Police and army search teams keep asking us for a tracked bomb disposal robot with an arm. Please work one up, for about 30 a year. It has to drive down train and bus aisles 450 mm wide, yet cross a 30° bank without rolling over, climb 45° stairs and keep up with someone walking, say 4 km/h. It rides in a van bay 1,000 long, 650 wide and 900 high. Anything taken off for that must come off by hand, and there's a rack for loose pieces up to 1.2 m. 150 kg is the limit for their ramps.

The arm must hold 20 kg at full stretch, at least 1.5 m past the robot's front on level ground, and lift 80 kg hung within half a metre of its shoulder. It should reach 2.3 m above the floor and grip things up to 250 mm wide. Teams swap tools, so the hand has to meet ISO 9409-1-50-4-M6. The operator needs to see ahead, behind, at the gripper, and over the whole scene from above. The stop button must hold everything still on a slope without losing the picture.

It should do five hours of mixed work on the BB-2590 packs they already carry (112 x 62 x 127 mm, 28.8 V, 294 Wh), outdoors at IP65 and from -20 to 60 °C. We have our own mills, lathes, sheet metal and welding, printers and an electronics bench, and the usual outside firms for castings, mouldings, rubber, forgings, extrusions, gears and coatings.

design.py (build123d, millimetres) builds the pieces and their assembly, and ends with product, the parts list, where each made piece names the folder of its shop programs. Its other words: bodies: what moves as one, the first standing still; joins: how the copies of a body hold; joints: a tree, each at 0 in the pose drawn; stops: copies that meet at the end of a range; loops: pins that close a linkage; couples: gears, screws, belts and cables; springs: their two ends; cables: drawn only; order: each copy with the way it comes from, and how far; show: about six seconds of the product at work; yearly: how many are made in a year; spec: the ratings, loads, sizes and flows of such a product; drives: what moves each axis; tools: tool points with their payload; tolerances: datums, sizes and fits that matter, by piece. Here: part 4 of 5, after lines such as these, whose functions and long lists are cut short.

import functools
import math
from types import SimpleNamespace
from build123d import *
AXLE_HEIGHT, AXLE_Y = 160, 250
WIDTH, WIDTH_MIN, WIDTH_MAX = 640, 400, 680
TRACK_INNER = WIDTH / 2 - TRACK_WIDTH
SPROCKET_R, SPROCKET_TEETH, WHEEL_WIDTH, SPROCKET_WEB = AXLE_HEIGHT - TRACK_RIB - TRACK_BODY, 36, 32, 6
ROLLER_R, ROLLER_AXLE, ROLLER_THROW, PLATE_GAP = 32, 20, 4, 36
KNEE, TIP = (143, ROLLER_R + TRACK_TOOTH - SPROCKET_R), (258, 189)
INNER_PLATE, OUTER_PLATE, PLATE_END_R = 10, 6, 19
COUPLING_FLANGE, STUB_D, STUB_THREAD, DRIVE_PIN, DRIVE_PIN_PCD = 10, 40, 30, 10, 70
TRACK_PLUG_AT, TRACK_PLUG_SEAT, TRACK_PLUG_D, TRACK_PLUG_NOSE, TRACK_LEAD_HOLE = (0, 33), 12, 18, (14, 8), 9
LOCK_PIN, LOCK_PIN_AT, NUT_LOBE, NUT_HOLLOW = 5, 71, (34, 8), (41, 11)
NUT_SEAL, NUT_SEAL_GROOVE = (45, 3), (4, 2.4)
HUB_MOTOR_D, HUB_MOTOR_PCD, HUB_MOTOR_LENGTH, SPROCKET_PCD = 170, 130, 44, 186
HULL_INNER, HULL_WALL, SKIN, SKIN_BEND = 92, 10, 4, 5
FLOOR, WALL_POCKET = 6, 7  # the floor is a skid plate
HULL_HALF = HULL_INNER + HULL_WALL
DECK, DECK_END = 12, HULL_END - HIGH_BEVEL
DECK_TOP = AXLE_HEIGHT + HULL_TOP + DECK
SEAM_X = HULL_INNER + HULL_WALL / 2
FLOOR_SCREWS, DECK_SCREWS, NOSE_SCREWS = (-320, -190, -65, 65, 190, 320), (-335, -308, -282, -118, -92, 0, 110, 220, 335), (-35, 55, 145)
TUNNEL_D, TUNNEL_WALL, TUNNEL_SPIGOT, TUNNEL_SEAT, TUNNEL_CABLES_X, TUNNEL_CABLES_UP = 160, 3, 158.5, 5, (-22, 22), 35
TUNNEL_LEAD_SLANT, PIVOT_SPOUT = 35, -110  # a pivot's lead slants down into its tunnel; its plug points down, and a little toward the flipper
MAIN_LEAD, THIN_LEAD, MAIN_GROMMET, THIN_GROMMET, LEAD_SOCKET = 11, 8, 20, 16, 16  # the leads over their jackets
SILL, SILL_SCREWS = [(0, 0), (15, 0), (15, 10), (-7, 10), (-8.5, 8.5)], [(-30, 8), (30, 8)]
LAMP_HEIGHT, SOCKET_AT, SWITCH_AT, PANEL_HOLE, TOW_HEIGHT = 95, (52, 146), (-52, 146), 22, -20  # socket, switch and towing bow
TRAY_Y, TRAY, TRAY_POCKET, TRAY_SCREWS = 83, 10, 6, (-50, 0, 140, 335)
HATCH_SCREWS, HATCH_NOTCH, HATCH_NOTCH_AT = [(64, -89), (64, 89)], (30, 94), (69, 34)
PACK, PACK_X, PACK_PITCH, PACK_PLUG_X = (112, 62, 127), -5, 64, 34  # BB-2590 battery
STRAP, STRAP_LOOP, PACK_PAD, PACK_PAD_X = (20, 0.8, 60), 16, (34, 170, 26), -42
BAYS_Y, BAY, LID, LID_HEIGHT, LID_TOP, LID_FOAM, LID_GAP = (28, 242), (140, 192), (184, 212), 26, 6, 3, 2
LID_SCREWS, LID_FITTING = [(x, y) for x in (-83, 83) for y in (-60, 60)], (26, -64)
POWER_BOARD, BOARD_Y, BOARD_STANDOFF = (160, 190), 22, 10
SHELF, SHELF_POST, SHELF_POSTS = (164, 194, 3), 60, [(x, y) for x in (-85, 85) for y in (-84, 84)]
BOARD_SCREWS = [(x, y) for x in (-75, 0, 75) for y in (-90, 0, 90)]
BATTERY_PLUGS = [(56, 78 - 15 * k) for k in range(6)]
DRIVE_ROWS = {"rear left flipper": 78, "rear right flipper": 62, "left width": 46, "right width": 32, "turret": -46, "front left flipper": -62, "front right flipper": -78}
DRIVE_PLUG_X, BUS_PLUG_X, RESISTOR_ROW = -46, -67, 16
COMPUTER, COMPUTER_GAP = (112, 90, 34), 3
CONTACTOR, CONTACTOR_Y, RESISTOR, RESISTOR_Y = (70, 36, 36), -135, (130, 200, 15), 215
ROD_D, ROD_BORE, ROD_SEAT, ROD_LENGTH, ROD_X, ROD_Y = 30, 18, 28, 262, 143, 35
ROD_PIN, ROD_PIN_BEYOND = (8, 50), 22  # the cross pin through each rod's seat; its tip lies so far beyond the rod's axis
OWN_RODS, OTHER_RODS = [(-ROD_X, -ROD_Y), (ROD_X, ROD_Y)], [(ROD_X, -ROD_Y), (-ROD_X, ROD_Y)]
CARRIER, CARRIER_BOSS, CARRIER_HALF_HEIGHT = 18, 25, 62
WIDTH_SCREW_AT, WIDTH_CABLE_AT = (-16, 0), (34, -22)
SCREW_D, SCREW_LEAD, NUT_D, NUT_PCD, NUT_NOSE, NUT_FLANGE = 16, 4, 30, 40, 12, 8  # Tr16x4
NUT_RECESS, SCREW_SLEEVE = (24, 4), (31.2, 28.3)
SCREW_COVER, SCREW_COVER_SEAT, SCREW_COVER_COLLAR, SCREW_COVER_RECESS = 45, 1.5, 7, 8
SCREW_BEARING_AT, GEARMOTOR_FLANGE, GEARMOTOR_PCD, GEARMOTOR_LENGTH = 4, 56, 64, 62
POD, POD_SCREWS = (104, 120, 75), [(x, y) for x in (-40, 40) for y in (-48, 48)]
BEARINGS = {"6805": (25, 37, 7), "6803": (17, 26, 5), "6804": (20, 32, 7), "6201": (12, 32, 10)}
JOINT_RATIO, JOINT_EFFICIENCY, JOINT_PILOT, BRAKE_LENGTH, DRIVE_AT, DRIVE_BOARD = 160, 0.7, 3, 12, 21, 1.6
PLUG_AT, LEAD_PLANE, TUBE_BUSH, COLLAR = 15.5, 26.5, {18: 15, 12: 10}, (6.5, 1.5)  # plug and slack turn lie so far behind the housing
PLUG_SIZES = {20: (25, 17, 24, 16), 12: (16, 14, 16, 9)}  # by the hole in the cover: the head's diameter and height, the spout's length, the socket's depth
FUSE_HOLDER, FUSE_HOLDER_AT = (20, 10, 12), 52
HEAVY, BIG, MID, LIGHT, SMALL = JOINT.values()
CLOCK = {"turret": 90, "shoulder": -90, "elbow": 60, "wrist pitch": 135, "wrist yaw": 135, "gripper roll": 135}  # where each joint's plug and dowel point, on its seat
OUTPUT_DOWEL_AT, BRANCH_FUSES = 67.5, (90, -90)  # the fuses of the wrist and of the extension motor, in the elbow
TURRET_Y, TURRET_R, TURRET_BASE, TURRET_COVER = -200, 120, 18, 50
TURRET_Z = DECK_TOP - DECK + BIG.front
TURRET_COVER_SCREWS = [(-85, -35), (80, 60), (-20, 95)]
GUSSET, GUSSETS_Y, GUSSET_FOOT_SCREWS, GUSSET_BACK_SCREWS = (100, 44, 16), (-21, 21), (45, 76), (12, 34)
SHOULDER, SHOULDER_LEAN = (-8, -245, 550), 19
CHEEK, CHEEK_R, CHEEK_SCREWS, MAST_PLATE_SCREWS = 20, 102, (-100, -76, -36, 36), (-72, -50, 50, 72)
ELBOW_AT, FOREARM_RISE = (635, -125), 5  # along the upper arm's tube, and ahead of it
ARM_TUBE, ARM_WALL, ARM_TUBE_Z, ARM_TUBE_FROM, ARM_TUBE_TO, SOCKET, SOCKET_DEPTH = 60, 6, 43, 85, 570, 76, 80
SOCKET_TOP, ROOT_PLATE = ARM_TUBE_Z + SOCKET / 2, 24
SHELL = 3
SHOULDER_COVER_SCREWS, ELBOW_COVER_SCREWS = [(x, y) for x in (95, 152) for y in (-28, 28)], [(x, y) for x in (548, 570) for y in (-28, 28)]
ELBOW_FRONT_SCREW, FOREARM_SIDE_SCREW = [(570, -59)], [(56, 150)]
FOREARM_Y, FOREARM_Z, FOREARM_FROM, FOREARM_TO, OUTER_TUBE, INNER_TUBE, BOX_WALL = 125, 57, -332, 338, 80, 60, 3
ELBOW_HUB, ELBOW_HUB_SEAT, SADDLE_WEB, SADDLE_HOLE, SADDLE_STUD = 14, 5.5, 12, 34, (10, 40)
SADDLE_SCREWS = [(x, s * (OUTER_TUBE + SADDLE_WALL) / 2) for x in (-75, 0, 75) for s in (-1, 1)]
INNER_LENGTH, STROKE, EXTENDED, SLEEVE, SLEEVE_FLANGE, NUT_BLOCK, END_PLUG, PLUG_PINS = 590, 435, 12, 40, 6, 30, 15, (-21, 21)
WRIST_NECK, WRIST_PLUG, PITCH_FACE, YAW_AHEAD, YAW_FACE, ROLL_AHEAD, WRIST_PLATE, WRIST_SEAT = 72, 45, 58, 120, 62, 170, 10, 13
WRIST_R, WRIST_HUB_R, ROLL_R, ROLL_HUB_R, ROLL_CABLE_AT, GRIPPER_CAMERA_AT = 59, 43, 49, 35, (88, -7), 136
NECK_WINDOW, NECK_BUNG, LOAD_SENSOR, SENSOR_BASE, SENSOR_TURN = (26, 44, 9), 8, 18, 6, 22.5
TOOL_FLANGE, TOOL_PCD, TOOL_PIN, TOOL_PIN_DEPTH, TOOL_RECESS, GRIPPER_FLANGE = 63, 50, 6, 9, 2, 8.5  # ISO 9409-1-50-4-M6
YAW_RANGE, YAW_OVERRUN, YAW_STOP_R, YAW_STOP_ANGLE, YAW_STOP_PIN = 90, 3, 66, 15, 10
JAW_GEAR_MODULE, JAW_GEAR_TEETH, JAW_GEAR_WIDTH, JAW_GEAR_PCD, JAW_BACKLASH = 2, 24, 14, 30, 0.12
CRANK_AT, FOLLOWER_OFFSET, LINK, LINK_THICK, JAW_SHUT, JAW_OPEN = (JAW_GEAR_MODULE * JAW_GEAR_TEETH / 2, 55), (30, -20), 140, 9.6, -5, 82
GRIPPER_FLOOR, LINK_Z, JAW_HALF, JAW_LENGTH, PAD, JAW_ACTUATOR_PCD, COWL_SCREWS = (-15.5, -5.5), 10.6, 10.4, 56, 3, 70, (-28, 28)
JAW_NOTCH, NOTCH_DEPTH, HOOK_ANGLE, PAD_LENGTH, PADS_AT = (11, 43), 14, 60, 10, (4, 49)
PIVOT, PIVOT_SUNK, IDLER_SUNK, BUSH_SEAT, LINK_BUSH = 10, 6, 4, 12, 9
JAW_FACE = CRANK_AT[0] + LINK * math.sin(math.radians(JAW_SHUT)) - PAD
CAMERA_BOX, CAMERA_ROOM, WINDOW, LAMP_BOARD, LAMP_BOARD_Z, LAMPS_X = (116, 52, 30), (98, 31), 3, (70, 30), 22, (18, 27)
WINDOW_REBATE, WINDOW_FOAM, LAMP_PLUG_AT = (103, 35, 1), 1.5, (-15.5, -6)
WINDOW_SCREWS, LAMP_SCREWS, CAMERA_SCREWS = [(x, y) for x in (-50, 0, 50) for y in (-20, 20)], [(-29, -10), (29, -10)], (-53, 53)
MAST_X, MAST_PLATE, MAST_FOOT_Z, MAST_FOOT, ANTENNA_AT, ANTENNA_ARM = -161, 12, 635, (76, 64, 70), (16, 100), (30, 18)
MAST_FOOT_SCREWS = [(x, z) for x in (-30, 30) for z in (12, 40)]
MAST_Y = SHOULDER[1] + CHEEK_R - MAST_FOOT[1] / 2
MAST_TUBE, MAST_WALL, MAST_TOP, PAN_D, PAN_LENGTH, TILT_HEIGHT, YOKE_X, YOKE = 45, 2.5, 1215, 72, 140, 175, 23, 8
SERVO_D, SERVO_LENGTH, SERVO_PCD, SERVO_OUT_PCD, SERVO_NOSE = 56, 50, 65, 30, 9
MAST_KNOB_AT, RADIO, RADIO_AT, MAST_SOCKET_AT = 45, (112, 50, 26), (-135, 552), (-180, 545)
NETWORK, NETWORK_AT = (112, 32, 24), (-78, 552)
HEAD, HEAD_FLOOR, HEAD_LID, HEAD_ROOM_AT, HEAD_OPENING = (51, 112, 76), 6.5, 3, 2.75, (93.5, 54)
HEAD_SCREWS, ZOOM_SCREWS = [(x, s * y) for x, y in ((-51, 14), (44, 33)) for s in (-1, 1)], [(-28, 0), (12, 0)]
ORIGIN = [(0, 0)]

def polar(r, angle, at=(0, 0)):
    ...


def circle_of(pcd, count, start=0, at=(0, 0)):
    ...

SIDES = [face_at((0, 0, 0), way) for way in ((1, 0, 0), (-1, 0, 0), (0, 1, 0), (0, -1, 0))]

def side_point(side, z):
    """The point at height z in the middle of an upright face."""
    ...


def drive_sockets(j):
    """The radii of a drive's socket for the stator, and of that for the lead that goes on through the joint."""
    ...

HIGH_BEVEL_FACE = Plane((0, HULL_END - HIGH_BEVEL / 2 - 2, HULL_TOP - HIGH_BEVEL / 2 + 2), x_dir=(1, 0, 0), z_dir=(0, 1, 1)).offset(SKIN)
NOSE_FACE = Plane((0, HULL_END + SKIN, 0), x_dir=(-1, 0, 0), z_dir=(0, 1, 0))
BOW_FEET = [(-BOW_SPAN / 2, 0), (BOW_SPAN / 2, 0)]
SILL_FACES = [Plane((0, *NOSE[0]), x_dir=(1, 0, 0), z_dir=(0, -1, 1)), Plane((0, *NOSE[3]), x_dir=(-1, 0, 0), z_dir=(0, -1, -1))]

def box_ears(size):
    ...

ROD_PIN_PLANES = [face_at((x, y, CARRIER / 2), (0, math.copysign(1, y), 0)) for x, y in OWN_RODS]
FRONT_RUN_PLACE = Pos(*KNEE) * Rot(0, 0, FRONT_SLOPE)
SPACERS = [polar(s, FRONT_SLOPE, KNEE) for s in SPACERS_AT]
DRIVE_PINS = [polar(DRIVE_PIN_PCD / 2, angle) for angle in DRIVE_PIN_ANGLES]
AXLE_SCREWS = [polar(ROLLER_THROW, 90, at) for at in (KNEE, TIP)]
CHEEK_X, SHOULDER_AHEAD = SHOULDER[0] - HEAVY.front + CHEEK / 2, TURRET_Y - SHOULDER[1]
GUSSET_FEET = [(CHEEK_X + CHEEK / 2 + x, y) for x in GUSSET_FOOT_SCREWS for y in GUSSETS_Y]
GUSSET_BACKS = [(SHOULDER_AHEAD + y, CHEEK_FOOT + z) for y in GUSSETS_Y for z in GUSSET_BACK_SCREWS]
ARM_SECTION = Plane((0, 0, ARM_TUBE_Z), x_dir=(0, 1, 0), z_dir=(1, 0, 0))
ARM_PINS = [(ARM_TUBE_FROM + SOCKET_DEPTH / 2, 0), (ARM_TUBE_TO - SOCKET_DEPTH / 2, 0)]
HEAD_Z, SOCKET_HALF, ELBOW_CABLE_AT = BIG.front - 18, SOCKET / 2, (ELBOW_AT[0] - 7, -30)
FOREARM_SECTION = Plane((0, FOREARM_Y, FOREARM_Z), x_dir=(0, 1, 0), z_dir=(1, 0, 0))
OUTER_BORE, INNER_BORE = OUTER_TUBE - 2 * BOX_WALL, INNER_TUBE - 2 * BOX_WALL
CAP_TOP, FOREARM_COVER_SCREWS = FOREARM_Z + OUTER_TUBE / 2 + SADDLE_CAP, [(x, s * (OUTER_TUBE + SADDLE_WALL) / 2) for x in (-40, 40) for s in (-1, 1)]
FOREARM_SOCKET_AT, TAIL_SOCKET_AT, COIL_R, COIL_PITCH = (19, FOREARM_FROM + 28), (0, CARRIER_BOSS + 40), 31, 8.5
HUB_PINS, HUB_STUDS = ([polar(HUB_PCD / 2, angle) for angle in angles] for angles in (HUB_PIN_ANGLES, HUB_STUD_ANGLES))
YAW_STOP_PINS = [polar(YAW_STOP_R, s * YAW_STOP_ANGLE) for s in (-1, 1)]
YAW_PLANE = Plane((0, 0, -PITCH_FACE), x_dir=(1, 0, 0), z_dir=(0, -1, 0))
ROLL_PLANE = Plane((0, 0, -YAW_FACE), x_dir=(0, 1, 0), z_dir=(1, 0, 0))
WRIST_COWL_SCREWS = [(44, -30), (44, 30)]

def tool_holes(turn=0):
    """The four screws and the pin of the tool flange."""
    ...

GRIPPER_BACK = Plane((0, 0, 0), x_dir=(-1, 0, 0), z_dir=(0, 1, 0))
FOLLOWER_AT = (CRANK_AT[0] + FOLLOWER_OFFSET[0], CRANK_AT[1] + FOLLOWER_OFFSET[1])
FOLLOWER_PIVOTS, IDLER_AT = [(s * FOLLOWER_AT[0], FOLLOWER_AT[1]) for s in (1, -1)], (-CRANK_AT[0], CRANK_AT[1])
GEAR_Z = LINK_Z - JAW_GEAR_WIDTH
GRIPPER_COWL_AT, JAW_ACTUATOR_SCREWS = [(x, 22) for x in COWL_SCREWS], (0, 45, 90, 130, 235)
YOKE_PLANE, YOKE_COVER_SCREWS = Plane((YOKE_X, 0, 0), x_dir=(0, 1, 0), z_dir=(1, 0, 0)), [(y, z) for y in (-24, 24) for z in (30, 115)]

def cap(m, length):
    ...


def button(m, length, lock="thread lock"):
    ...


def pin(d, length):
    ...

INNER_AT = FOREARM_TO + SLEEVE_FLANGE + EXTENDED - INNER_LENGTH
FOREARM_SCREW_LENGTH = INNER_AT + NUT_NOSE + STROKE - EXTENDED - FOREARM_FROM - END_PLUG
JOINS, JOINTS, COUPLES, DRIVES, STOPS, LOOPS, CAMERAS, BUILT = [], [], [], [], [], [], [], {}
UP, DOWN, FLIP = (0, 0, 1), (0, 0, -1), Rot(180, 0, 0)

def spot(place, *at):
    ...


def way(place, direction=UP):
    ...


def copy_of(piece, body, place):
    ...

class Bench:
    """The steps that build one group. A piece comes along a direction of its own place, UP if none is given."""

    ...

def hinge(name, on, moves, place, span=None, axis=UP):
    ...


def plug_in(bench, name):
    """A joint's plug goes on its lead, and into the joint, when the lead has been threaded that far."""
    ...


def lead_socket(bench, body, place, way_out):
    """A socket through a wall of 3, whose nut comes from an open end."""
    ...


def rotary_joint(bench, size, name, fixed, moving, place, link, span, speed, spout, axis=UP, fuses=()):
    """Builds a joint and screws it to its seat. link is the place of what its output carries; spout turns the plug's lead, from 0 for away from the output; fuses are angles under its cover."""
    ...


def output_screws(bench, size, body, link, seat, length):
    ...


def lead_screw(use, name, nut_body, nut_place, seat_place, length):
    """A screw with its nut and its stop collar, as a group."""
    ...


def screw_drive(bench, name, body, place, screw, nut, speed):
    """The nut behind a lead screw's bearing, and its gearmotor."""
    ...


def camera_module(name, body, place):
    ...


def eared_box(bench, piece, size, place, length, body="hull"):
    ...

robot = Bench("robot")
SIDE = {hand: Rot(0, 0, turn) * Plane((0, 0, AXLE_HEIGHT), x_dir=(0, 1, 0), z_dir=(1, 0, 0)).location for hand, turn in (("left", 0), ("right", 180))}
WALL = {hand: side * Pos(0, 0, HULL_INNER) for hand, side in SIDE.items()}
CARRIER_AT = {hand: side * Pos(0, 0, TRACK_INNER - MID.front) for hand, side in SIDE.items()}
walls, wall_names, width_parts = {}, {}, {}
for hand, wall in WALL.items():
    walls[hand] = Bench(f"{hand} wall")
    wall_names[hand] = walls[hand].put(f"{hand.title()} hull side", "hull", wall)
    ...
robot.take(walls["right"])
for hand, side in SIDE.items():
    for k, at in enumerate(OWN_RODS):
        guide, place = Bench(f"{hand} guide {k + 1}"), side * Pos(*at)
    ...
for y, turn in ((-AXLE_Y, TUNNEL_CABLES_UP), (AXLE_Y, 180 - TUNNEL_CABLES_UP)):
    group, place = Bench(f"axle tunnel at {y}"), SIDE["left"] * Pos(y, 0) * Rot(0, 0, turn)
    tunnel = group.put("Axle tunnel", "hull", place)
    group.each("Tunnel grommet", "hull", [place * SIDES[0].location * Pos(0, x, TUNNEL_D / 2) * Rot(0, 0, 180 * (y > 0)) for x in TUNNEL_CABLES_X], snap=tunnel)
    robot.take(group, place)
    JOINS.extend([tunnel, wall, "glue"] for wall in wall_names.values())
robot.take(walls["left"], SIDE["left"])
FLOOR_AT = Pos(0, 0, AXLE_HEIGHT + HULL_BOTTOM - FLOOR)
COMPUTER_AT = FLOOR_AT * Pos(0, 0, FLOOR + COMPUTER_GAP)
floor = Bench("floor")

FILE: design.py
floor.put("Gap pad", "hull", FLOOR_AT * Pos(0, 0, FLOOR), glue=floor.put("Floor", "hull", FLOOR_AT))  # it leads the computer's heat into the floor, and gives when the floor does
floor.each("Spacer", "hull", [FLOOR_AT * Pos(*p, FLOOR) for p in box_ears(COMPUTER)])
eared_box(floor, "Computer", COMPUTER, COMPUTER_AT, 12)
eared_box(floor, "Contactor", CONTACTOR, FLOOR_AT * Pos(0, CONTACTOR_Y, FLOOR), 8)
eared_box(floor, "Brake resistor", RESISTOR, FLOOR_AT * Pos(0, RESISTOR_Y, FLOOR), 8)
robot.take(floor, FLOOR_AT, DOWN)
robot.screws(button(4, 14), "hull", FLOOR_AT, [(x, y) for x in (-SEAM_X, SEAM_X) for y in FLOOR_SCREWS], 0, -1)

TRAY_AT = Pos(0, 0, AXLE_HEIGHT + TRAY_Y)
SHELF_AT = TRAY_AT * Pos(0, BOARD_Y, -SHELF_POST - SHELF[2])
BOARD_AT = SHELF_AT * Pos(0, 0, BOARD_STANDOFF)
shelf, tray = Bench("board shelf"), Bench("tray")
sheet = shelf.put("Board shelf", "hull", SHELF_AT)
shelf.each("Standoff", "hull", [SHELF_AT * Pos(*p) for p in BOARD_SCREWS], DOWN, press=sheet)
shelf.put("Power board", "hull", BOARD_AT)
shelf.screws(button(3, 8), "hull", BOARD_AT, BOARD_SCREWS, 1.6)
tray.put("Battery tray", "hull", TRAY_AT)
tray.each("Shelf post, thread lock", "hull", [TRAY_AT * Pos(x, y + BOARD_Y) for x, y in SHELF_POSTS], DOWN)
tray.take(shelf, SHELF_AT, DOWN)
tray.screws(button(4, 10), "hull", SHELF_AT, SHELF_POSTS, 0, -1)
robot.take(tray)
for hand, sign in (("left", 1), ("right", -1)):
    robot.screws(button(4, 16), "hull", WALL[hand], [(sign * y, TRAY_Y + TRAY / 2) for y in TRAY_SCREWS], HULL_WALL)

NOSE_AT = {end: Pos(0, 0, AXLE_HEIGHT) * Rot(0, 0, turn) for end, turn in (("front", 180), ("rear", 0))}
for end, fittings in (("front", ("Tether socket", "Intercom")), ("rear", ("Stop button", "Main switch"))):
    nose, face, bevel = Bench(f"{end} nose"), NOSE_AT[end] * NOSE_FACE.location, NOSE_AT[end] * HIGH_BEVEL_FACE.location
    nose.put("Nose panel", "hull", NOSE_AT[end])
    for place in (face * Pos(0, TOW_HEIGHT), bevel):
        nose.put("Bow handle", "hull", place)
        nose.screws(cap(6, 14), "hull", place, BOW_FEET, -SKIN, -1)
    nose.take(camera_module(f"{end} camera", "hull", face * Pos(0, LAMP_HEIGHT)), face)
    nose.screws(button(4, 12), "hull", face, [(x, LAMP_HEIGHT) for x in CAMERA_SCREWS], -SKIN, -1)
    for fitting, at in zip(fittings, (SOCKET_AT, SWITCH_AT)):
        nose.put(fitting, "hull", face * Pos(*at))
        nose.put("Panel nut 22", "hull", face * Pos(*at, -SKIN) * FLIP)
    for place in (NOSE_AT[end] * plane.location for plane in SILL_FACES):
        nose.put("Sill", "hull", place, travel=30)
        nose.screws(button(4, 12), "hull", place, SILL_SCREWS, -SKIN, -1)
    robot.take(nose, face)
    robot.screws(button(4, 12), "hull", face, [(x, y) for x in (-SEAM_X, SEAM_X) for y in NOSE_SCREWS], 0)

DECK_AT, TURRET_AT = Pos(0, 0, DECK_TOP - DECK), Pos(0, TURRET_Y, TURRET_Z)
deck = Bench("deck")
deck.put("Deck", "hull", DECK_AT)
rotary_joint(deck, 40, "turret", "hull", "turret", TURRET_AT * Rot(0, 0, CLOCK["turret"]), TURRET_AT, (-180, 180), 9.6, 90)
plug_in(deck, "turret")
robot.take(deck)
robot.screws(button(5, 20), "hull", DECK_AT, [(x, y) for x in (-SEAM_X, SEAM_X) for y in DECK_SCREWS], DECK)

# ---- Carriers and flippers
FLIPPER_RANGE, FLIPPERS = (-110, 85), {}  # down onto the tips, and up to stow
for hand, place in CARRIER_AT.items():
    body, width = f"{hand} carrier", f"{hand} width"
    carrier, (screw, nut, collar) = Bench(body), width_parts[hand]
    plate = carrier.put("Carrier", body, place)
    rods = carrier.each("Guide rod", body, [place * Pos(*at) for at in OWN_RODS], DOWN, press=plate)
    for rod, plane in zip(rods, ROD_PIN_PLANES):
        JOINS.append([carrier.put(pin(*ROD_PIN), body, place * plane.location * Pos(0, 0, -ROD_PIN_BEYOND), press=plate), rod, "press"])
    carrier.bearing("6201", f"{width} screw", body, place * Pos(*WIDTH_SCREW_AT, SCREW_BEARING_AT), UP, plate)
    for sign in (-1, 1):
        corner = f"{'rear' if (sign > 0) == (hand == 'left') else 'front'} {hand}"
        name, hub = f"{corner} flipper", SIDE[hand] * Pos(sign * AXLE_Y, 0, TRACK_INNER)
        rotary_joint(carrier, 32, name, body, name, hub * Rot(0, 0, 90 - 90 * sign), hub, FLIPPER_RANGE, 15, PIVOT_SPOUT * sign, (0, 0, sign))
        coupling = Bench(f"{corner} coupling")
        stub = coupling.put("Coupling", name, hub)
        coupling.each(pin(DRIVE_PIN, 20), name, [hub * Pos(*p) for p in DRIVE_PINS], press=stub)
        coupling.put("Track plug", name, hub * Pos(*TRACK_PLUG_AT, COUPLING_FLANGE), press=stub)
        carrier.take(coupling, hub)
        output_screws(carrier, 32, name, hub, 3.5, 16)
        FLIPPERS[corner] = (hand, hub, sign, stub)
    robot.take(carrier, place, UP, 300)
    for end in ("front", "rear"):
        plug_in(robot, f"{end} {hand} flipper")
    screw_drive(robot, width, body, place * Pos(*WIDTH_SCREW_AT), screw, nut, 28)
    robot.put("Motor pod", body, place * Pos(0, 0, CARRIER))
    robot.screws(cap(4, 16), body, place, POD_SCREWS, CARRIER + 8)
    span = [(WIDTH_MIN - WIDTH) / 2, (WIDTH_MAX - WIDTH) / 2]
    JOINTS.append({"name": width, "type": "slide", "on": "hull", "moves": body, "at": spot(place), "axis": way(place), "range": span})
    STOPS += [{"joint": width, "at": span[0], "between": [plate, nut]}, {"joint": width, "at": span[1], "between": [collar, nut]}]

for corner, (hand, hub, sign, stub) in FLIPPERS.items():
    body, wheel = f"{corner} flipper", f"{corner} sprocket"
    flipper, inner = Bench(body), hub * Pos(0, 0, COUPLING_FLANGE + INNER_PLATE)
    middle, turn = inner * Pos(0, 0, PLATE_GAP / 2), Rot(0, 90 - 90 * sign, 0)
    outward, across = (0, 0, sign), lambda points: [(sign * x, y) for x, y in points]
    flipper.put("Inner plate", body, inner * Pos(0, 0, -INNER_PLATE / 2) * turn)
    motor = flipper.unit([("Track motor", body), ("Track drum", wheel)], inner)
    flipper.screws(cap(6, 20), body, inner, circle_of(HUB_MOTOR_PCD, 6), -INNER_PLATE, -1)
    sprocket = flipper.put("Sprocket", wheel, middle)
    flipper.screws(cap(6, 14), wheel, middle, circle_of(SPROCKET_PCD, 6), SPROCKET_WEB / 2)
    hinge(f"{corner} track", body, wheel, middle, None, (0, 0, 1 if hand == "left" else -1))
    rollers = []
    for which, at in zip(("knee", "tip"), across([KNEE, TIP])):
        name, place = f"{corner} {which} roller", middle * Pos(*at)
        group = Bench(name)
        roller = group.put("Roller", name, place)
        for side in (Rot(), FLIP):
            group.bearing("6804", body, name, place * side * Pos(0, 0, WHEEL_WIDTH / 2 - BEARINGS["6804"][2]), UP, roller)
        group.put("Roller axle", body, place, DOWN)
        group.put("Axle ring", body, place * Pos(0, 0, WHEEL_WIDTH / 2 + 0.1))
        flipper.take(group, place)
        hinge(name, body, name, place, None, (0, 0, 1 if hand == "left" else -1))
        rollers.append((name, roller))
    flipper.each("Plate spacer", body, [middle * Pos(*p) for p in across(SPACERS)])
    flipper.put("Track guide", body, middle * turn * FRONT_RUN_PLACE, outward)
    flipper.put("Outer plate", body, middle * Pos(0, 0, (PLATE_GAP + OUTER_PLATE) / 2) * turn, outward)
    flipper.screws(button(8, 50), body, middle, across(AXLE_SCREWS), PLATE_GAP / 2 + OUTER_PLATE)
    flipper.screws(button(6, 50), body, middle, across(SPACERS), PLATE_GAP / 2 + OUTER_PLATE)
    track, cord = copy_of("Track", body, middle * turn), copy_of("Track cord", body, middle * turn)
    JOINS.append([track, cord, "overmould"])
    flipper.steps += [{"put": [name], "in_place": "wound"} for name in (cord, track)]  # the track is endless, and is slipped on, cord and all, with the tip roller out
    robot.take(flipper, hub)
    robot.put("Nut seal", body, inner * Pos(0, 0, HUB_MOTOR_LENGTH + NUT_SEAL_GROOVE[1] / 2))
    robot.put("Hand nut", body, inner * Pos(0, 0, HUB_MOTOR_LENGTH))
    robot.put("Lock pin", body, hub * Pos(0, 0, LOCK_PIN_AT) * Rot(-90, 0, 0), travel=70, snap=stub)
    COUPLES += [{"follows": name, "drive": f"{corner} track", "between": [roller, sprocket], "belt": track} for name, roller in rollers]
    DRIVES.append({"joint": f"{corner} track", "by": motor, "rated": 45, "peak": 110, "speed": 530, "brake": True})

# ---- Batteries. The hatch goes in last, when the leads of the carriers and of the turret have been plugged into the board through the front bay.
HATCH_AT = TRAY_AT * Pos(0, BAYS_Y[0])
robot.put("Tray hatch", "hull", HATCH_AT, travel=150)
robot.screws(button(4, 10, lock=None), "hull", HATCH_AT, HATCH_SCREWS, TRAY)
PACKS = [TRAY_AT * Pos(PACK_X, y + k * PACK_PITCH, TRAY - TRAY_POCKET) for y in BAYS_Y for k in (-1, 0, 1)]
for place, pack in zip(PACKS, robot.each("Battery", "hull", PACKS, travel=150)):
    robot.put("Pull strap", "hull", place * Pos(0, 0, PACK[2]), glue=pack)
    robot.put("Battery plug", "hull", place * Pos(PACK_PLUG_X, 0, PACK[2]), press=pack)  # it is only plugged in, and pulls off by hand
for y, fitting in zip(BAYS_Y, ("Vent", "Satellite antenna")):
    lid, place = Bench(f"lid with {fitting.lower()}"), Pos(0, y, DECK_TOP + LID_GAP)
    hood = lid.put("Battery lid", "hull", place)
    lid.put("Battery pad", "hull", place * Pos(PACK_PAD_X, 0, LID_HEIGHT - LID_TOP - PACK_PAD[2]), DOWN, glue=hood)
    lid.put(fitting, "hull", place * Pos(*LID_FITTING, LID_HEIGHT))
    lid.put("Panel nut 12", "hull", place * Pos(*LID_FITTING, LID_HEIGHT - LID_TOP) * FLIP)
    robot.put("Lid gasket", "hull", Pos(0, y, DECK_TOP))
    robot.take(lid)
    robot.screws("Thumb screw", "hull", place, LID_SCREWS, 5)

# ---- Turret and upper arm
SHOULDER_AT = Plane(SHOULDER, x_dir=(0, 1, 0), z_dir=(1, 0, 0)).location
UPPER_AT = SHOULDER_AT * Rot(0, 0, 90 - SHOULDER_LEAN)
FOREARM_AT = Plane(spot(UPPER_AT, *ELBOW_AT, 0), x_dir=(0, -1, 0), z_dir=(-1, 0, 0)).location * Rot(0, 0, FOREARM_RISE)
turret = Bench("turret")
base = turret.put("Turret base", "turret", TURRET_AT)
turret.put("Cable grommet", "turret", TURRET_AT * Pos(0, 0, TURRET_BASE), press=base)
turret.put("Turret cheek", "turret", SHOULDER_AT * Pos(0, 0, -HEAVY.front), (0, 1, 0))
turret.screws(cap(8, 25), "turret", TURRET_AT, [(CHEEK_X, y) for y in CHEEK_SCREWS], 9, -1)
turret.each("Turret gusset", "turret", [TURRET_AT * Pos(CHEEK_X + CHEEK / 2, y, TURRET_BASE) * Rot(90, 0, 0) for y in GUSSETS_Y], (0, 1, 0))
turret.screws(cap(8, 35), "turret", SHOULDER_AT, GUSSET_BACKS, -HEAVY.front, -1)
turret.screws(cap(8, 20), "turret", TURRET_AT, GUSSET_FEET, 9, -1)
robot.take(turret)
output_screws(robot, 40, "turret", TURRET_AT, 9, 25)
robot.put("Turret cover", "turret", TURRET_AT * Pos(0, 0, TURRET_BASE), travel=260)
robot.screws(cap(4, 16), "turret", TURRET_AT, TURRET_COVER_SCREWS, TURRET_BASE + 8)
# With the turret straight ahead, the controller ends the shoulder's backward swing 5 degrees early, above the rear handle.
rotary_joint(robot, 45, "shoulder", "turret", "upper arm", SHOULDER_AT * Rot(0, 0, CLOCK["shoulder"]), UPPER_AT, (SHOULDER_LEAN - 90, SHOULDER_LEAN + 125), 9.6, 0)
plug_in(robot, "shoulder")

upper = Bench("upper arm")
root = upper.put("Arm root", "upper arm", UPPER_AT)
tube = upper.put("Arm tube", "upper arm", UPPER_AT * ARM_SECTION.location, glue=root)
head = upper.put("Arm head", "upper arm", UPPER_AT, (1, 0, 0), glue=tube)
for at, socket in zip(ARM_PINS, (root, head)):
    upper.put(pin(8, 70), "upper arm", UPPER_AT * Pos(*at, ARM_TUBE_Z - 35), press=socket)
rotary_joint(upper, 40, "elbow", "upper arm", "forearm", UPPER_AT * Pos(*ELBOW_AT) * Rot(0, 0, CLOCK["elbow"]) * FLIP, FOREARM_AT, (-55, 225), 9.6, -90, fuses=BRANCH_FUSES)
robot.take(upper, UPPER_AT)
output_screws(robot, 45, "upper arm", UPPER_AT, 9, 25)
for cover, points in (("Shoulder cover", SHOULDER_COVER_SCREWS), ("Elbow cover", ELBOW_COVER_SCREWS)):
    shell = robot.put(cover, "upper arm", UPPER_AT, travel=150)
    robot.screws(button(4, 10), "upper arm", UPPER_AT, points, SOCKET_TOP + 3)
robot.screws(button(4, 10), "upper arm", UPPER_AT * SIDES[2].location, ELBOW_FRONT_SCREW, SOCKET_HALF + 3)
robot.put("Lead grommet", "upper arm", UPPER_AT * Pos(*ELBOW_CABLE_AT, SOCKET_TOP + 6), snap=shell)
plug_in(robot, "elbow")

# ---- Forearm
TUBE_AT = FOREARM_AT * FOREARM_SECTION.location
SLIDE_AT, END_AT = TUBE_AT * Pos(0, 0, INNER_AT) * Rot(0, 0, 90), TUBE_AT * Pos(0, 0, FOREARM_FROM + END_PLUG) * FLIP
NECK_AT = SLIDE_AT * Plane((0, 0, INNER_LENGTH + WRIST_NECK), x_dir=(0, 0, 1), z_dir=(-1, 0, 0)).location
# The forearm comes off by hand: three pins in the hub carry its torque, and three star nuts hold its saddle on them.
group = Bench("elbow hub")
hub = group.put("Elbow hub", "forearm", FOREARM_AT)
group.each(pin(DRIVE_PIN, 24), "forearm", [FOREARM_AT * Pos(*p, 1) for p in HUB_PINS], press=hub)
group.each("Hub stud, thread lock", "forearm", [FOREARM_AT * Pos(*p, 1 + SADDLE_STUD[1]) for p in HUB_STUDS])
robot.take(group, FOREARM_AT)
output_screws(robot, 40, "forearm", FOREARM_AT, ELBOW_HUB_SEAT, 20)
robot.put("Cable grommet", "forearm", FOREARM_AT * Pos(0, 0, ELBOW_HUB), press=hub)
saddle = robot.put("Saddle", "forearm", FOREARM_AT)
robot.screws("Star nut", "forearm", FOREARM_AT, HUB_STUDS, ELBOW_HUB + SADDLE_WEB)
outer = robot.put("Outer tube", "forearm", TUBE_AT, (0, 1, 0), glue=saddle)
FOREARM_SOCKET, TAIL_SOCKET = TUBE_AT * SIDES[0].location * Pos(*FOREARM_SOCKET_AT, OUTER_TUBE / 2), END_AT * SIDES[0].location * Pos(*TAIL_SOCKET_AT, OUTER_TUBE / 2 + SHELL + 0.3)
lead_socket(robot, "forearm", FOREARM_SOCKET, (0, -60, 0))
robot.put("Saddle cap", "forearm", FOREARM_AT * Pos(0, FOREARM_Y), glue=outer)
robot.screws(cap(5, 50), "forearm", FOREARM_AT * Pos(0, FOREARM_Y), SADDLE_SCREWS, CAP_TOP - 7)
robot.put("Forearm cover", "forearm", FOREARM_AT, (1, 0, 0), 450)
robot.screws(button(4, 12), "forearm", FOREARM_AT * Pos(0, FOREARM_Y), FOREARM_COVER_SCREWS, CAP_TOP + 4)
robot.screws(button(4, 12), "forearm", FOREARM_AT, FOREARM_SIDE_SCREW, 2.5, -1)

slide = Bench("inner forearm")
inner = slide.put("Inner tube", "slide", SLIDE_AT)
group = Bench("wrist neck")
neck = group.put("Wrist neck", "slide", NECK_AT, glue=inner)
group.put("Neck bung", "slide", NECK_AT * Plane.YZ.location * Pos(0, 0, -WRIST_NECK - WRIST_PLUG), DOWN, press=neck)
slide.take(group, NECK_AT, (1, 0, 0))
slide.each(pin(6, INNER_TUBE), "slide", [SLIDE_AT * SIDES[0].location * Pos(y, INNER_LENGTH - WRIST_PLUG / 2, -INNER_TUBE / 2) for y in PLUG_PINS], DOWN, press=neck)
guide, place = Bench("front guide"), TUBE_AT * Pos(0, 0, FOREARM_TO)
front_guide = guide.put("Front guide", "forearm", place)
for side in SIDES:
    guide.put("Guide insert", "forearm", place * side.location * Pos(*side_point(side, -SLEEVE / 2)[0], OUTER_BORE / 2 - 0.1), press=front_guide)
slide.take(guide, place, DOWN, 620)
block = slide.put("Nut block", "slide", SLIDE_AT, DOWN, glue=inner)
slide.put("Rear guide", "slide", SLIDE_AT, DOWN)
slide.each(pin(6, 70), "slide", [SLIDE_AT * SIDES[0].location * Pos(y, NUT_BLOCK - 8, -35) for y in PLUG_PINS], press=block)
group, screw, nut, collar = lead_screw("Forearm", "extension", "slide", SLIDE_AT, END_AT, FOREARM_SCREW_LENGTH)
# The wiper seals the screw's way into the inner tube, and the end of the screw's cover presses on its face.
group.put("Screw wiper", "slide", SLIDE_AT * Pos(0, 0, SCREW_COVER_RECESS + NUT_RECESS[1] - NUT_FLANGE - NUT_NOSE) * FLIP, travel=200, press=nut)
slide.take(group, SLIDE_AT, DOWN, 500)
slide.screws(cap(5, 16), "slide", SLIDE_AT, circle_of(NUT_PCD, 4, 45), -NUT_FLANGE, -1)
robot.take(slide, TUBE_AT, UP, 750)
SCREW_COVER_COPY = robot.put("Screw cover", "forearm", END_AT, travel=150)  # the wrist's coiled lead lies on it, and not on the turning screw
end = Bench("end block")
end.bearing("6201", "extension screw", "forearm", END_AT * Pos(0, 0, SCREW_BEARING_AT), UP, end.put("End block", "forearm", END_AT))
robot.take(end, END_AT)
for side in SIDES:
    robot.screws(button(5, 8), "forearm", TUBE_AT * side.location, side_point(side, FOREARM_TO - SLEEVE / 2), OUTER_TUBE / 2)
    robot.screws(button(5, 12), "forearm", TUBE_AT * side.location, side_point(side, FOREARM_FROM + END_PLUG / 2), OUTER_TUBE / 2)
screw_drive(robot, "extension", "forearm", END_AT, screw, nut, 13)
tail = Bench("tail cover")
tail.put("Tail cover", "forearm", END_AT)
lead_socket(tail, "forearm", TAIL_SOCKET, (0, -80, 0))
robot.take(tail, END_AT, UP, 120)
robot.each("Lead plug", "forearm", [FOREARM_SOCKET, TAIL_SOCKET], travel=30)
for side in SIDES[2:]:
    robot.screws(button(4, 10), "forearm", END_AT * side.location, side_point(side, (END_PLUG + CARRIER_BOSS) / 2), OUTER_TUBE / 2 + SHELL + 0.3)
JOINTS.append({"name": "extension", "type": "slide", "on": "forearm", "moves": "slide", "at": spot(TUBE_AT, 0, 0, FOREARM_TO), "axis": way(TUBE_AT), "range": [-EXTENDED, STROKE - EXTENDED]})
STOPS += [{"joint": "extension", "at": -EXTENDED, "between": [neck, front_guide]}, {"joint": "extension", "at": STROKE - EXTENDED, "between": [nut, collar]}]

# ---- Wrist
PITCH_AT = NECK_AT * Pos(0, 0, PITCH_FACE) * Rot(0, 0, FOREARM_RISE)
YAW_AT = PITCH_AT * YAW_PLANE.location * Pos(YAW_AHEAD, 0, YAW_FACE)
ROLL_AT = YAW_AT * ROLL_PLANE.location * Pos(0, 0, ROLL_AHEAD)
SENSOR_AT = ROLL_AT * Rot(0, 0, -SENSOR_TURN)
GRIPPER_CAMERA = YAW_AT * Plane((GRIPPER_CAMERA_AT, 0, WRIST_PLATE + CAMERA_BOX[1] / 2), x_dir=(0, 1, 0), z_dir=(1, 0, 0)).location
rotary_joint(robot, 25, "wrist pitch", "slide", "wrist", NECK_AT * Pos(0, 0, PITCH_FACE) * Rot(0, 0, CLOCK["wrist pitch"]), PITCH_AT, (-95 - FOREARM_RISE, 120 - FOREARM_RISE), 7.2, 180)
plug_in(robot, "wrist pitch")
wrist = Bench("wrist")
wrist.put("Pitch bracket", "wrist", PITCH_AT)
rotary_joint(wrist, 25, "wrist yaw", "wrist", "hand", YAW_AT * Rot(0, 0, CLOCK["wrist yaw"]), YAW_AT, (-YAW_RANGE, YAW_RANGE), 15, -90)
robot.take(wrist, PITCH_AT)
output_screws(robot, 25, "wrist", PITCH_AT, 5, 16)
plug_in(robot, "wrist yaw")
hand = Bench("hand")
bracket = hand.put("Yaw bracket", "hand", YAW_AT)
hand.each(pin(YAW_STOP_PIN, 20), "hand", [YAW_AT * Pos(*at, WRIST_PLATE - 20) for at in YAW_STOP_PINS], press=bracket)
hand.take(camera_module("gripper camera", "hand", GRIPPER_CAMERA), YAW_AT)
hand.screws(button(4, 16), "hand", YAW_AT, [(GRIPPER_CAMERA_AT + CAMERA_BOX[2] / 2 - 5, y) for y in CAMERA_SCREWS], 0, -1)
rotary_joint(hand, 20, "gripper roll", "hand", "gripper", ROLL_AT * Rot(0, 0, CLOCK["gripper roll"]), SENSOR_AT, None, 28, -90)
robot.take(hand, YAW_AT, (0, 0, 1))
output_screws(robot, 25, "hand", YAW_AT, 5, 16)
plug_in(robot, "gripper roll")

robot.put("Wrist cowl", "hand", YAW_AT * Pos(0, 0, WRIST_PLATE))
robot.screws(cap(4, 16), "hand", YAW_AT, WRIST_COWL_SCREWS, WRIST_PLATE + 8)

# ---- Gripper
GRIPPER_AT = ROLL_AT * Pos(0, 0, LOAD_SENSOR - TOOL_RECESS) * GRIPPER_BACK.location.inverse()
sensor = robot.put("Load sensor", "gripper", SENSOR_AT)
output_screws(robot, 20, "gripper", SENSOR_AT, SENSOR_BASE, 16)
robot.put(pin(TOOL_PIN, 14), "gripper", ROLL_AT * Pos(*tool_holes()[1][0], LOAD_SENSOR - TOOL_PIN_DEPTH), glue=sensor)  # it slides in with epoxy, for a press would overload the measuring hub
robot.put("Gripper body", "gripper", GRIPPER_AT, (0, 1, 0))
TOOL_SCREWS = [ROLL_AT * Pos(*p, LOAD_SENSOR - TOOL_RECESS + GRIPPER_FLANGE) for p in tool_holes()[0]]
robot.steps.append({"put": [copy_of(cap(6, 16), "gripper", TOOL_SCREWS[0])], "path": [way(GRIPPER_AT, (0, 22, 0)), way(GRIPPER_AT, (0, 0, 60))]})  # its head comes down in front of the idler's boss
robot.each(cap(6, 16), "gripper", TOOL_SCREWS[1:], travel=60)
actuator = robot.unit([("Gripper actuator", "gripper"), ("Gripper actuator output", "drive crank")], GRIPPER_AT * Pos(*CRANK_AT, GRIPPER_FLOOR[0]), DOWN)
robot.screws(cap(5, 20), "gripper", GRIPPER_AT, [polar(JAW_ACTUATOR_PCD / 2, a, CRANK_AT) for a in JAW_ACTUATOR_SCREWS], GRIPPER_FLOOR[1])
gears = [robot.put("Drive gear", "drive crank", GRIPPER_AT * Pos(*CRANK_AT, GEAR_Z))]
idler, place = Bench("idler gear"), GRIPPER_AT * Pos(*IDLER_AT, GEAR_Z) * Rot(0, 0, 180 / JAW_GEAR_TEETH)
gears.append(idler.put("Idler gear", "idler crank", place))
idler.put("Idler bush", "idler crank", place, press=gears[1])
robot.take(idler, place)
robot.screws("Shoulder screw 10x20, thread lock", "gripper", GRIPPER_AT, [IDLER_AT], GEAR_Z - 0.2 - IDLER_SUNK)
for sign, which, length in ((1, "drive", 35), (-1, "idler", 20)):
    crank, link, jaw = f"{which} crank", f"{which} link", f"{which} jaw"
    pivot, follower = GRIPPER_AT * Pos(sign * CRANK_AT[0], CRANK_AT[1]), GRIPPER_AT * Pos(sign * FOLLOWER_AT[0], FOLLOWER_AT[1])
    for piece, body, place, eyes in (("Gripper crank", crank, pivot, [LINK]), ("Gripper link", link, follower, [0, LINK])):
        bar = Bench(body)
        eye = bar.put(piece, body, place * Pos(0, 0, LINK_Z))
        bar.each("Link bush", body, [place * Pos(0, y, LINK_Z + (LINK_THICK - LINK_BUSH) / 2) for y in eyes], press=eye)
        robot.take(bar, place)
    robot.screws(cap(5, length), crank, pivot, circle_of(JAW_GEAR_PCD, 6, 30), LINK_Z + LINK_THICK)
    robot.screws("Shoulder screw 10x16, thread lock", "gripper", follower, ORIGIN, JAW_HALF - PIVOT_SUNK)
    finger, place = Bench(jaw), pivot * Pos(0, LINK) * Rot(0, 90 - 90 * sign, 0)
    blade = finger.put("Jaw", jaw, place)
    finger.each("Jaw pad", jaw, [place * Plane((-JAW_FACE, y, 0), x_dir=(0, 0, 1), z_dir=(-1, 0, 0)).location for y in PADS_AT], glue=blade)
    robot.take(finger, pivot, DOWN)
    robot.screws("Shoulder screw 10x16, thread lock", jaw, pivot * Pos(0, LINK), [(0, 0), (sign * FOLLOWER_OFFSET[0], FOLLOWER_OFFSET[1])], JAW_HALF - PIVOT_SUNK)
    hinge("jaws" if sign > 0 else crank, "gripper", crank, pivot, (JAW_SHUT, JAW_OPEN) if sign > 0 else None, DOWN)
    hinge(link, "gripper", link, follower * Pos(0, 0, LINK_Z + LINK_THICK / 2))
    hinge(jaw, crank, jaw, pivot * Pos(0, LINK, LINK_Z + LINK_THICK / 2))
    LOOPS.append({"between": [link, jaw], "at": spot(follower, 0, LINK, LINK_Z + LINK_THICK / 2), "axis": way(follower)})
COUPLES.append({"follows": "idler crank", "drive": "jaws", "ratio": -1, "between": gears[::-1]})
DRIVES.append({"joint": "jaws", "by": actuator, "rated": 52, "peak": 120, "speed": 8, "brake": True})
robot.put("Gripper cowl", "gripper", GRIPPER_AT)
robot.screws(cap(4, 16), "gripper", GRIPPER_AT, GRIPPER_COWL_AT, GRIPPER_FLOOR[1] + 8)

# ---- Mast
PLATE_AT, FOOT_AT = Plane((0, MAST_Y + MAST_FOOT[1] / 2 + MAST_PLATE, 0), x_dir=(1, 0, 0), z_dir=(0, -1, 0)).location, Pos(MAST_X, MAST_Y, MAST_FOOT_Z)
PAN_AT = Pos(MAST_X, MAST_Y, MAST_TOP + PAN_LENGTH - 31)
YOKE_AT = PAN_AT * Pos(0, 0, SERVO_NOSE)
TILT_AT = YOKE_AT * YOKE_PLANE.location * Pos(0, TILT_HEIGHT)
HEAD_AT = TILT_AT * Pos(0, 0, SERVO_NOSE) * Rot(0, 0, 180)
mast = Bench("mast")
mast.put("Mast plate", "turret", PLATE_AT)
mast.put("Mast foot", "turret", FOOT_AT, (0, -1, 0))
mast.screws(cap(6, 20), "turret", PLATE_AT, [(MAST_X + x, MAST_FOOT_Z + z) for x, z in MAST_FOOT_SCREWS], 0, -1)
mast.put("Antenna", "turret", FOOT_AT * Pos(*ANTENNA_AT, MAST_FOOT[2]))
RADIO_PLACE, NETWORK_PLACE = (PLATE_AT * Pos(*at) * Rot(0, 0, 90) * FLIP for at in (RADIO_AT, NETWORK_AT))
MAST_SOCKET = PLATE_AT * Pos(*MAST_SOCKET_AT, MAST_PLATE)
eared_box(mast, "Radio", RADIO, RADIO_PLACE, 12, "turret")
eared_box(mast, "Network switch", NETWORK, NETWORK_PLACE, 12, "turret")
mast.put("Lead socket", "turret", MAST_SOCKET, travel=30)
mast.put("Lead plug", "turret", MAST_SOCKET, travel=30)
tube = mast.put("Mast tube", "turret", FOOT_AT * Pos(0, 0, 15))
mast.put("Star knob", "turret", FOOT_AT * SIDES[3].location * Pos(*side_point(SIDES[3], MAST_KNOB_AT)[0], MAST_TUBE / 2))
mast.put("Pan housing", "turret", Pos(MAST_X, MAST_Y, MAST_TOP), glue=tube)
pan = mast.unit([("Mast servo", "turret"), ("Mast servo output", "yoke")], PAN_AT)
mast.screws(cap(3, 10), "turret", PAN_AT, circle_of(SERVO_PCD, 4, 45), 0)
mast.put("Mast yoke", "yoke", YOKE_AT)
mast.screws(cap(4, 16), "yoke", YOKE_AT, circle_of(SERVO_OUT_PCD, 4, 45), YOKE)
tilt = mast.unit([("Mast servo", "yoke"), ("Mast servo output", "camera head")], TILT_AT, DOWN)
mast.screws(cap(3, 10), "yoke", TILT_AT, circle_of(SERVO_PCD, 4, 45), -4, -1)
mast.put("Yoke cover", "yoke", YOKE_AT, (-1, 0, 0))
mast.screws(cap(4, 16), "yoke", YOKE_AT * YOKE_PLANE.location, YOKE_COVER_SCREWS, -8, -1)
head = Bench("camera head")
shell = head.put("Camera head", "camera head", HEAD_AT)
head.each("Head insert", "camera head", [HEAD_AT * Pos(*p, HEAD[0]) for p in HEAD_SCREWS], press=shell)
head.put(f"Lead collar {SMALL.tube}", "camera head", HEAD_AT * FLIP, press=shell)
head.put("Head window", "camera head", HEAD_AT * Plane.YZ.location * Pos(0, (HEAD[0] + HEAD_FLOOR) / 2 - 2, HEAD[1] / 2 - WINDOW), glue=shell)
mast.take(head, HEAD_AT)
mast.screws(button(4, 12), "camera head", HEAD_AT, circle_of(SERVO_OUT_PCD, 4, 45), 4)
mast.put("Head gasket", "camera head", HEAD_AT * Pos(0, 0, HEAD[0] - WINDOW_REBATE[2]))
lid, place = Bench("head lid"), HEAD_AT * Pos(0, 0, HEAD[0])
lid.put("Head lid", "camera head", place)
lid.put("Zoom camera", "camera head", place, DOWN)
lid.screws(button(3, 8), "camera head", place, ZOOM_SCREWS, HEAD_LID)
mast.take(lid, place)
mast.screws(button(3, 8), "camera head", place, HEAD_SCREWS, HEAD_LID)
robot.take(mast, Pos(), (0, 1, 0), 60)
robot.screws(cap(6, 25), "turret", PLATE_AT, [(CHEEK_X, SHOULDER[2] + y) for y in MAST_PLATE_SCREWS], 0, -1)
# As it stands, inboard, the head keeps the narrowed robot to its 400. Before the arm rises, the controller pans it half a turn and tilts it over the top:
# it then looks ahead again, from outboard of the forearm's plane. It leads the wrist, which is wider, over or under the head.
for joint in JOINTS:
    if joint["name"] in ("shoulder", "elbow", "wrist pitch"):
        joint["after"] = {"mast pan": 180}
hinge("mast pan", "turret", "yoke", PAN_AT, (-90, 270))
hinge("mast tilt", "yoke", "camera head", TILT_AT, (-45, 225), DOWN)
DRIVES += [{"joint": name, "by": parts, "rated": 4, "peak": 9, "speed": 60} for name, parts in (("mast pan", pan), ("mast tilt", tilt))]

# ---- Cables
# A lead of the arm has one moulded part, the collar in the joint that it leaves. Its far end is bare while it is threaded; then its crimped contacts go into their plug.
# The hull's leads are laid before the tray goes in. Those behind the carriers are coiled, and are drawn direct
CABLES, HERE = [], Pos()
X, Y, XN, YN = (1, 0, 0), (0, 1, 0), (-1, 0, 0), (0, -1, 0)
SMALL_PLUGS = {"switch": (50, -8), "stop": (68.5, -14), "coil": (68.5, -26), "thermostat": (67, -6.5), "front": (68, -76), "rear": (68, -64), "computer": (68.5, -38), "bus": (BUS_PLUG_X, -28),
               "resistor": (DRIVE_PLUG_X, RESISTOR_ROW), "contactor in": (20, -76), "contactor out": (-1, -76)}
OVER_BOARD = 232  # the height at which leads cross the board


def run(body, place, *points):
    """Points of a cable on one body: (x, y, z, direction) in the place."""
    return [[body, spot(place, *p[:3]), way(place, Vector(p[3]).normalized())] for p in points]


def in_hull(*points):
    return run("hull", HERE, *points)


def cable(d, *runs, finish="black rubber"):
    CABLES.append({"d": d, "finish": finish, "through": [point for points in runs for point in points]})


def from_board(at, height=10):
    return run("hull", BOARD_AT, (*at, 1.6, UP), (*at, height, UP))


def backward(points):
    return [[body, at, [-v for v in direction]] for body, at, direction in points[::-1]]


def drive_lead(d, name, first, *runs):
    """A lead from the board: its power cores come from one plug, its bus and run cores from the plug beside it, and they meet at its first point."""
    cable(d, from_board((DRIVE_PLUG_X, DRIVE_ROWS[name])), in_hull(first), *runs)
    cable(3, from_board((BUS_PLUG_X, DRIVE_ROWS[name])), in_hull(first), finish="blue rubber")


def into_joint(name):
    built = BUILT[name]
    _, height, spout, _ = PLUG_SIZES[built.j.plug]
    return run(built.fixed, built.plug, (spout, 0, height / 2, XN))


def out_of_joint(name, x=0, y=0):
    return run(BUILT[name].moving, BUILT[name].link, (x, y, JOINT_PILOT + COLLAR[1], UP))


def into_plug(body, socket):
    return run(body, socket, (0, 0, 34, DOWN))


def from_computer(x, end=-1):
    """From a socket in the computer's front or rear face."""
    return run("hull", COMPUTER_AT, (x, end * COMPUTER[1] / 2, COMPUTER[2] / 2, (0, end, 0)))


# Inside each joint: the stator's leads, the brake's, and those that go on through it. These have no jacket behind their collar, and lie in a slack spiral under the cover,
# which winds and unwinds as the joint turns. Only one core of each is drawn
for built in BUILT.values():
    j, (stator, onward) = built.j, drive_sockets(built.j)
    cable(j.core, run(built.fixed, built.place, (j.core / 2 + 0.5 - j.stator / 2, 0, 4 - j.end, DOWN), (-stator, 0, 6 - j.end - DRIVE_AT, DOWN)), finish="red rubber")
    cable(2, run(built.fixed, built.place, *[(0, j.brake / 2 - 4, -j.end - z, DOWN) for z in (4 + BRAKE_LENGTH, DRIVE_AT)]))
    z, bend = -j.end - LEAD_PLANE, 3 * j.core
    spiral = [(*polar(onward + (2 * bend - onward) * k / 10, 180 + 45 * k), z, (*polar(1, 270 + 45 * k), 0)) for k in range(1, 10)]
    slack = run(built.fixed, built.place, (-onward, -6, z, YN), *spiral, (bend, -2 * bend, z, X), (2 * bend, -bend, z, Y), (bend, 0, z, XN), (0, 0, z + bend, UP))
    cable(j.core, run(built.moving, built.link, (0, 0, 0.5 - j.end - DRIVE_AT, UP)) if built.endless else slack, run(built.moving, built.link, (0, 0, JOINT_PILOT - COLLAR[0], UP)), finish="red rubber")

elbow = BUILT["elbow"]
for s in (-1, 1):  # from the elbow's socket to each of its two fuses, and on to the socket of the outgoing lead
    z, end = -BIG.end - 4 - FUSE_HOLDER[2] / 2, FUSE_HOLDER[0] / 2
    cable(SMALL.core, run(elbow.fixed, elbow.place, (52, s * 10, z - 3, (0, s, 0)), (37, s * 37, z - 2, (-1, s, 0)), (end, s * FUSE_HOLDER_AT, z, XN)), finish="red rubber")
    cable(SMALL.core, run(elbow.fixed, elbow.place, (-end, s * FUSE_HOLDER_AT, z, XN), (-37, s * 37, z - 1, (-1, -s, 0)), (-50, s * 14, -BIG.end - DRIVE_AT, (0, -s * 0.3, -1))), finish="red rubber")

for k, (place, plug) in enumerate(zip(PACKS[::-1], BATTERY_PLUGS)):
    x, y, lane, top = PACK_X + PACK_PLUG_X + 12, place.position.Y, BOARD_Y + plug[1], place.position.Z + PACK[2] + 7
    along = [(62, y - math.copysign(24, y - lane), 320 - 12 * (k % 3), (0, lane - y, 0))] if abs(y - lane) > 60 else []
    cable(5, in_hull((x, y, top, X), (x + 20, y, top - 18, DOWN), *along, (60, lane, 258, DOWN)), backward(from_board(plug, 20)), finish="red rubber")
# Each pivot's lead passes over a guide tube and slants into its tunnel. There it hangs in a loop under the pivot, and lies along the tunnel's wall when the robot is narrow.
for corner, (hand, hub, sign, _) in FLIPPERS.items():
    name, s, e = f"{corner} flipper", (1 if hand == "left" else -1), (-1 if "front" in corner else 1)
    x, row, lane = s * TUNNEL_CABLES_X[1], BOARD_Y + DRIVE_ROWS[name], DRIVE_PLUG_X + (12 if hand == "left" else -8)
    grommet, inward = polar((TUNNEL_D - TUNNEL_WALL) / 2, 90 + e * (90 - TUNNEL_CABLES_UP), (e * AXLE_Y, AXLE_HEIGHT)), 270 + e * (90 - TUNNEL_CABLES_UP - TUNNEL_LEAD_SLANT)
    hole = [(x, *polar(along, inward, grommet), (0, *polar(1, inward))) for along in (-4, 4)]
    loop = [(s * out, e * (AXLE_Y + ahead), AXLE_HEIGHT - down, (s * dx, e * dy, dz)) for out, ahead, down, (dx, dy, dz) in ((56, -28, 37, (0.6, 0.4, -0.7)), (120, 22, 73, (0.7, 0.7, 0)))]
    over = [(x - 6, e * ROD_X, OVER_BOARD, (0.35, e, 0))] if e < 0 else []
    first = (-12, row + 24, OVER_BOARD, (1, 0.9, 0)) if e > 0 and s > 0 else (lane, row + e * 34, OVER_BOARD, (0.6 * (s > 0), e, 0))
    drive_lead(MAIN_LEAD, name, first, in_hull(*over, *hole, *loop), into_joint(name))
    cable(MID.core, out_of_joint(name, y=-4), run(name, hub, *[(0, y, COUPLING_FLANGE + INNER_PLATE / 2, Y) for y in (8, TRACK_PLUG_AT[1] - TRACK_PLUG_D / 2)]), finish="red rubber")
# The leads of the width motors, the resistor and its thermostat go down beside the shelf.
for hand, under in (("left", [(-50, 66, 134, (1, -0.2, -0.1))]), ("right", [(-60, 36, 128, (0.6, -1, -0.3)), (-46, -8, 128, YN)])):
    (x, y), row = WIDTH_CABLE_AT, BOARD_Y + DRIVE_ROWS[f"{hand} width"]
    drive_lead(THIN_LEAD, f"{hand} width", (-75, row + 5, OVER_BOARD - 6, (-1, 0, -0.2)), in_hull((-91, row + 6, 202, DOWN), (-89, row + 6, 172, (0.15, 0, -1)), *under),
               run("hull", SIDE[hand], (x, y, HULL_INNER - 14, UP), (x, y, HULL_HALF + 4, UP)), run(f"{hand} carrier", CARRIER_AT[hand], (x, y, 0, UP), (x, y, 40, UP), (WIDTH_SCREW_AT[0] + 27, 0, 66, XN)))
RESISTOR_END = RESISTOR_Y - RESISTOR[1] / 2
for k in (0, 1):
    cable(4, from_board((DRIVE_PLUG_X + 7 * k - 3.5, RESISTOR_ROW)), in_hull((-62, 64, OVER_BOARD + 3 - 4 * k, (-0.6, 1, 0)), (-88, 85 + 6 * k, 204, DOWN), (-88, 85 + 6 * k, 150, DOWN), (-40 + 10 * k, RESISTOR_END, 68, Y)), finish="red rubber")
cable(3, from_board(SMALL_PLUGS["thermostat"]), in_hull((78, 40, 220, (0.5, 1, 0)), (87, 60, 196, DOWN), (87, 60, 120, DOWN), (40, RESISTOR_END, 68, Y)), finish="yellow rubber")
for plug, x, d in (("coil", 28, 4), ("contactor in", 12, 8), ("contactor out", -12, 8)):
    at = SMALL_PLUGS[plug][0]
    cable(d, from_board(SMALL_PLUGS[plug]), in_hull(((at + x) / 2, -76, 222, YN), (x, -98, 196, DOWN), (x, -92, 110, DOWN), (x, CONTACTOR_Y + CONTACTOR[1] / 2, 86, YN)))
cable(5, from_board(SMALL_PLUGS["computer"]), in_hull((56, -66, 226, (-0.3, -1, 0)), (46, -90, 200, DOWN), (44, -76, 110, DOWN)), backward(from_computer(40)))
cable(3, from_board(SMALL_PLUGS["bus"]), in_hull((-76, -50, 216, YN), (-74, -84, 196, DOWN), (-46, -72, 106, DOWN)), backward(from_computer(-46)), finish="blue rubber")
# To the rear: up beside the hatch, and along the packs
cable(4, from_board(SMALL_PLUGS["switch"]), in_hull((74, 6, 240, UP), (74, 6, 256, UP), (76, 56, 306, Y), (78, 300, 306, Y), (-SWITCH_AT[0], 365, AXLE_HEIGHT + SWITCH_AT[1], Y)), finish="red rubber")
cable(5, from_board(SMALL_PLUGS["stop"]), in_hull((74, -4, 240, UP), (74, -4, 256, UP), (82, 40, 296, Y), (82, 300, 296, Y), (30, 348, 300, XN), (-SOCKET_AT[0] + 11, 364, AXLE_HEIGHT + SOCKET_AT[1], XN)), finish="yellow rubber")
cable(4, from_board(SMALL_PLUGS["rear"]), in_hull((74, -38, 240, UP), (74, -38, 256, UP), (86, -10, 280, Y), (86, 310, 280, Y), (40, 350, 262, XN), (-2.5, 380, 255, Y), (-2.5, 392, 255, Y)))
cable(4, from_board(SMALL_PLUGS["front"]), in_hull((72, -80, 226, YN), (76, -140, 246, YN), (76, -300, 256, YN), (2.5, -370, 255, YN), (2.5, -392, 255, YN)))
# From the computer: the intercom and the satellite antenna; Ethernet to the rear camera, the front camera, the tether and the turret
cable(3, from_computer(-34), in_hull((-60, -96, 130, UP), (-80, -104, 220, UP), (-84, -140, 256, YN), (-84, -300, 272, YN), (SWITCH_AT[0], -365, AXLE_HEIGHT + SWITCH_AT[1], YN)))
cable(3, in_hull((LID_FITTING[0], BAYS_Y[1] + LID_FITTING[1], DECK_TOP + LID_GAP + LID_HEIGHT - 10, (1, -0.8, -0.3)), (48, 160, 386, X), (66, 158, 356, DOWN), (74, 94, 270, DOWN), (74, 94, 240, DOWN), (87, 90, 196, DOWN), (87, 86, 130, DOWN)),
      backward(from_computer(44, 1)))
cable(4, from_computer(30, 1), in_hull((87, 74, 130, UP), (87, 76, 196, UP), (74, 82, 240, UP), (74, 82, 252, UP), (84, 110, 270, Y), (84, 316, 268, Y), (44, 356, 262, XN), (2.5, 380, 255, Y), (2.5, 392, 255, Y)), finish="blue rubber")
cable(4, from_computer(-10), in_hull((-46, -104, 130, UP), (-86, -110, 214, UP), (-87, -140, 246, YN), (-84, -310, 250, YN), (-2.5, -370, 255, YN), (-2.5, -392, 255, YN)), finish="blue rubber")
cable(4, from_computer(-22), in_hull((-54, -102, 130, UP), (-76, -110, 214, UP), (-80, -140, 246, YN), (-80, -290, 262, YN), (-10, -330, 280, X), (SOCKET_AT[0], -365, AXLE_HEIGHT + SOCKET_AT[1], YN)), finish="blue rubber")
cable(4, from_computer(2), in_hull((-36, -100, 130, UP), (-66, -108, 220, UP)), into_joint("turret"), finish="blue rubber")

drive_lead(MAIN_LEAD, "turret", (-64, -58, OVER_BOARD, (-0.3, -1, 0)), in_hull((-68, -92, 238, (0.1, -1, 0.5))), into_joint("turret"))
# One lead leaves the turret, and one the elbow; each parts outside, under a heat-shrunk boot that is not drawn
TURRET_FORK = run("turret", TURRET_AT, (-128, 3, 49, XN))
cable(MAIN_LEAD, out_of_joint("turret"), run("turret", TURRET_AT, (0, 0, 18, UP), (-33, 0, 51, XN), (-110, 0, 49, XN)), TURRET_FORK, run("turret", TURRET_AT, (-156, 6, 48, XN), (-186, -19, 62, (0, -1, 0.5))), into_joint("shoulder"))
for d, end, port, finish in ((5, RADIO_PLACE, 0, "black rubber"), (5, NETWORK_PLACE, 10, "black rubber"), (4, NETWORK_PLACE, 0, "blue rubber"), (4, NETWORK_PLACE, -10, "blue rubber")):
    # The supplies of radio and switch; the switch's links to the computer and to the gripper camera
    round_about = [(-152, -170, 440 + port / 2, Y), (-116, -116 + port / 2, 460, X)] if end is NETWORK_PLACE else [(-156, -170, 438, Y)]
    cable(d, TURRET_FORK, run("turret", HERE, *round_about), run("turret", end, (-RADIO[0] / 2, port, 15, X)), finish=finish)
cable(5, TURRET_FORK, run("turret", HERE, (-162, -170, 440, Y), (-180, -104, 500, UP)), run("turret", MAST_SOCKET, (0, 0, -10, UP)))  # the mast's fused supply, 12 V and bus
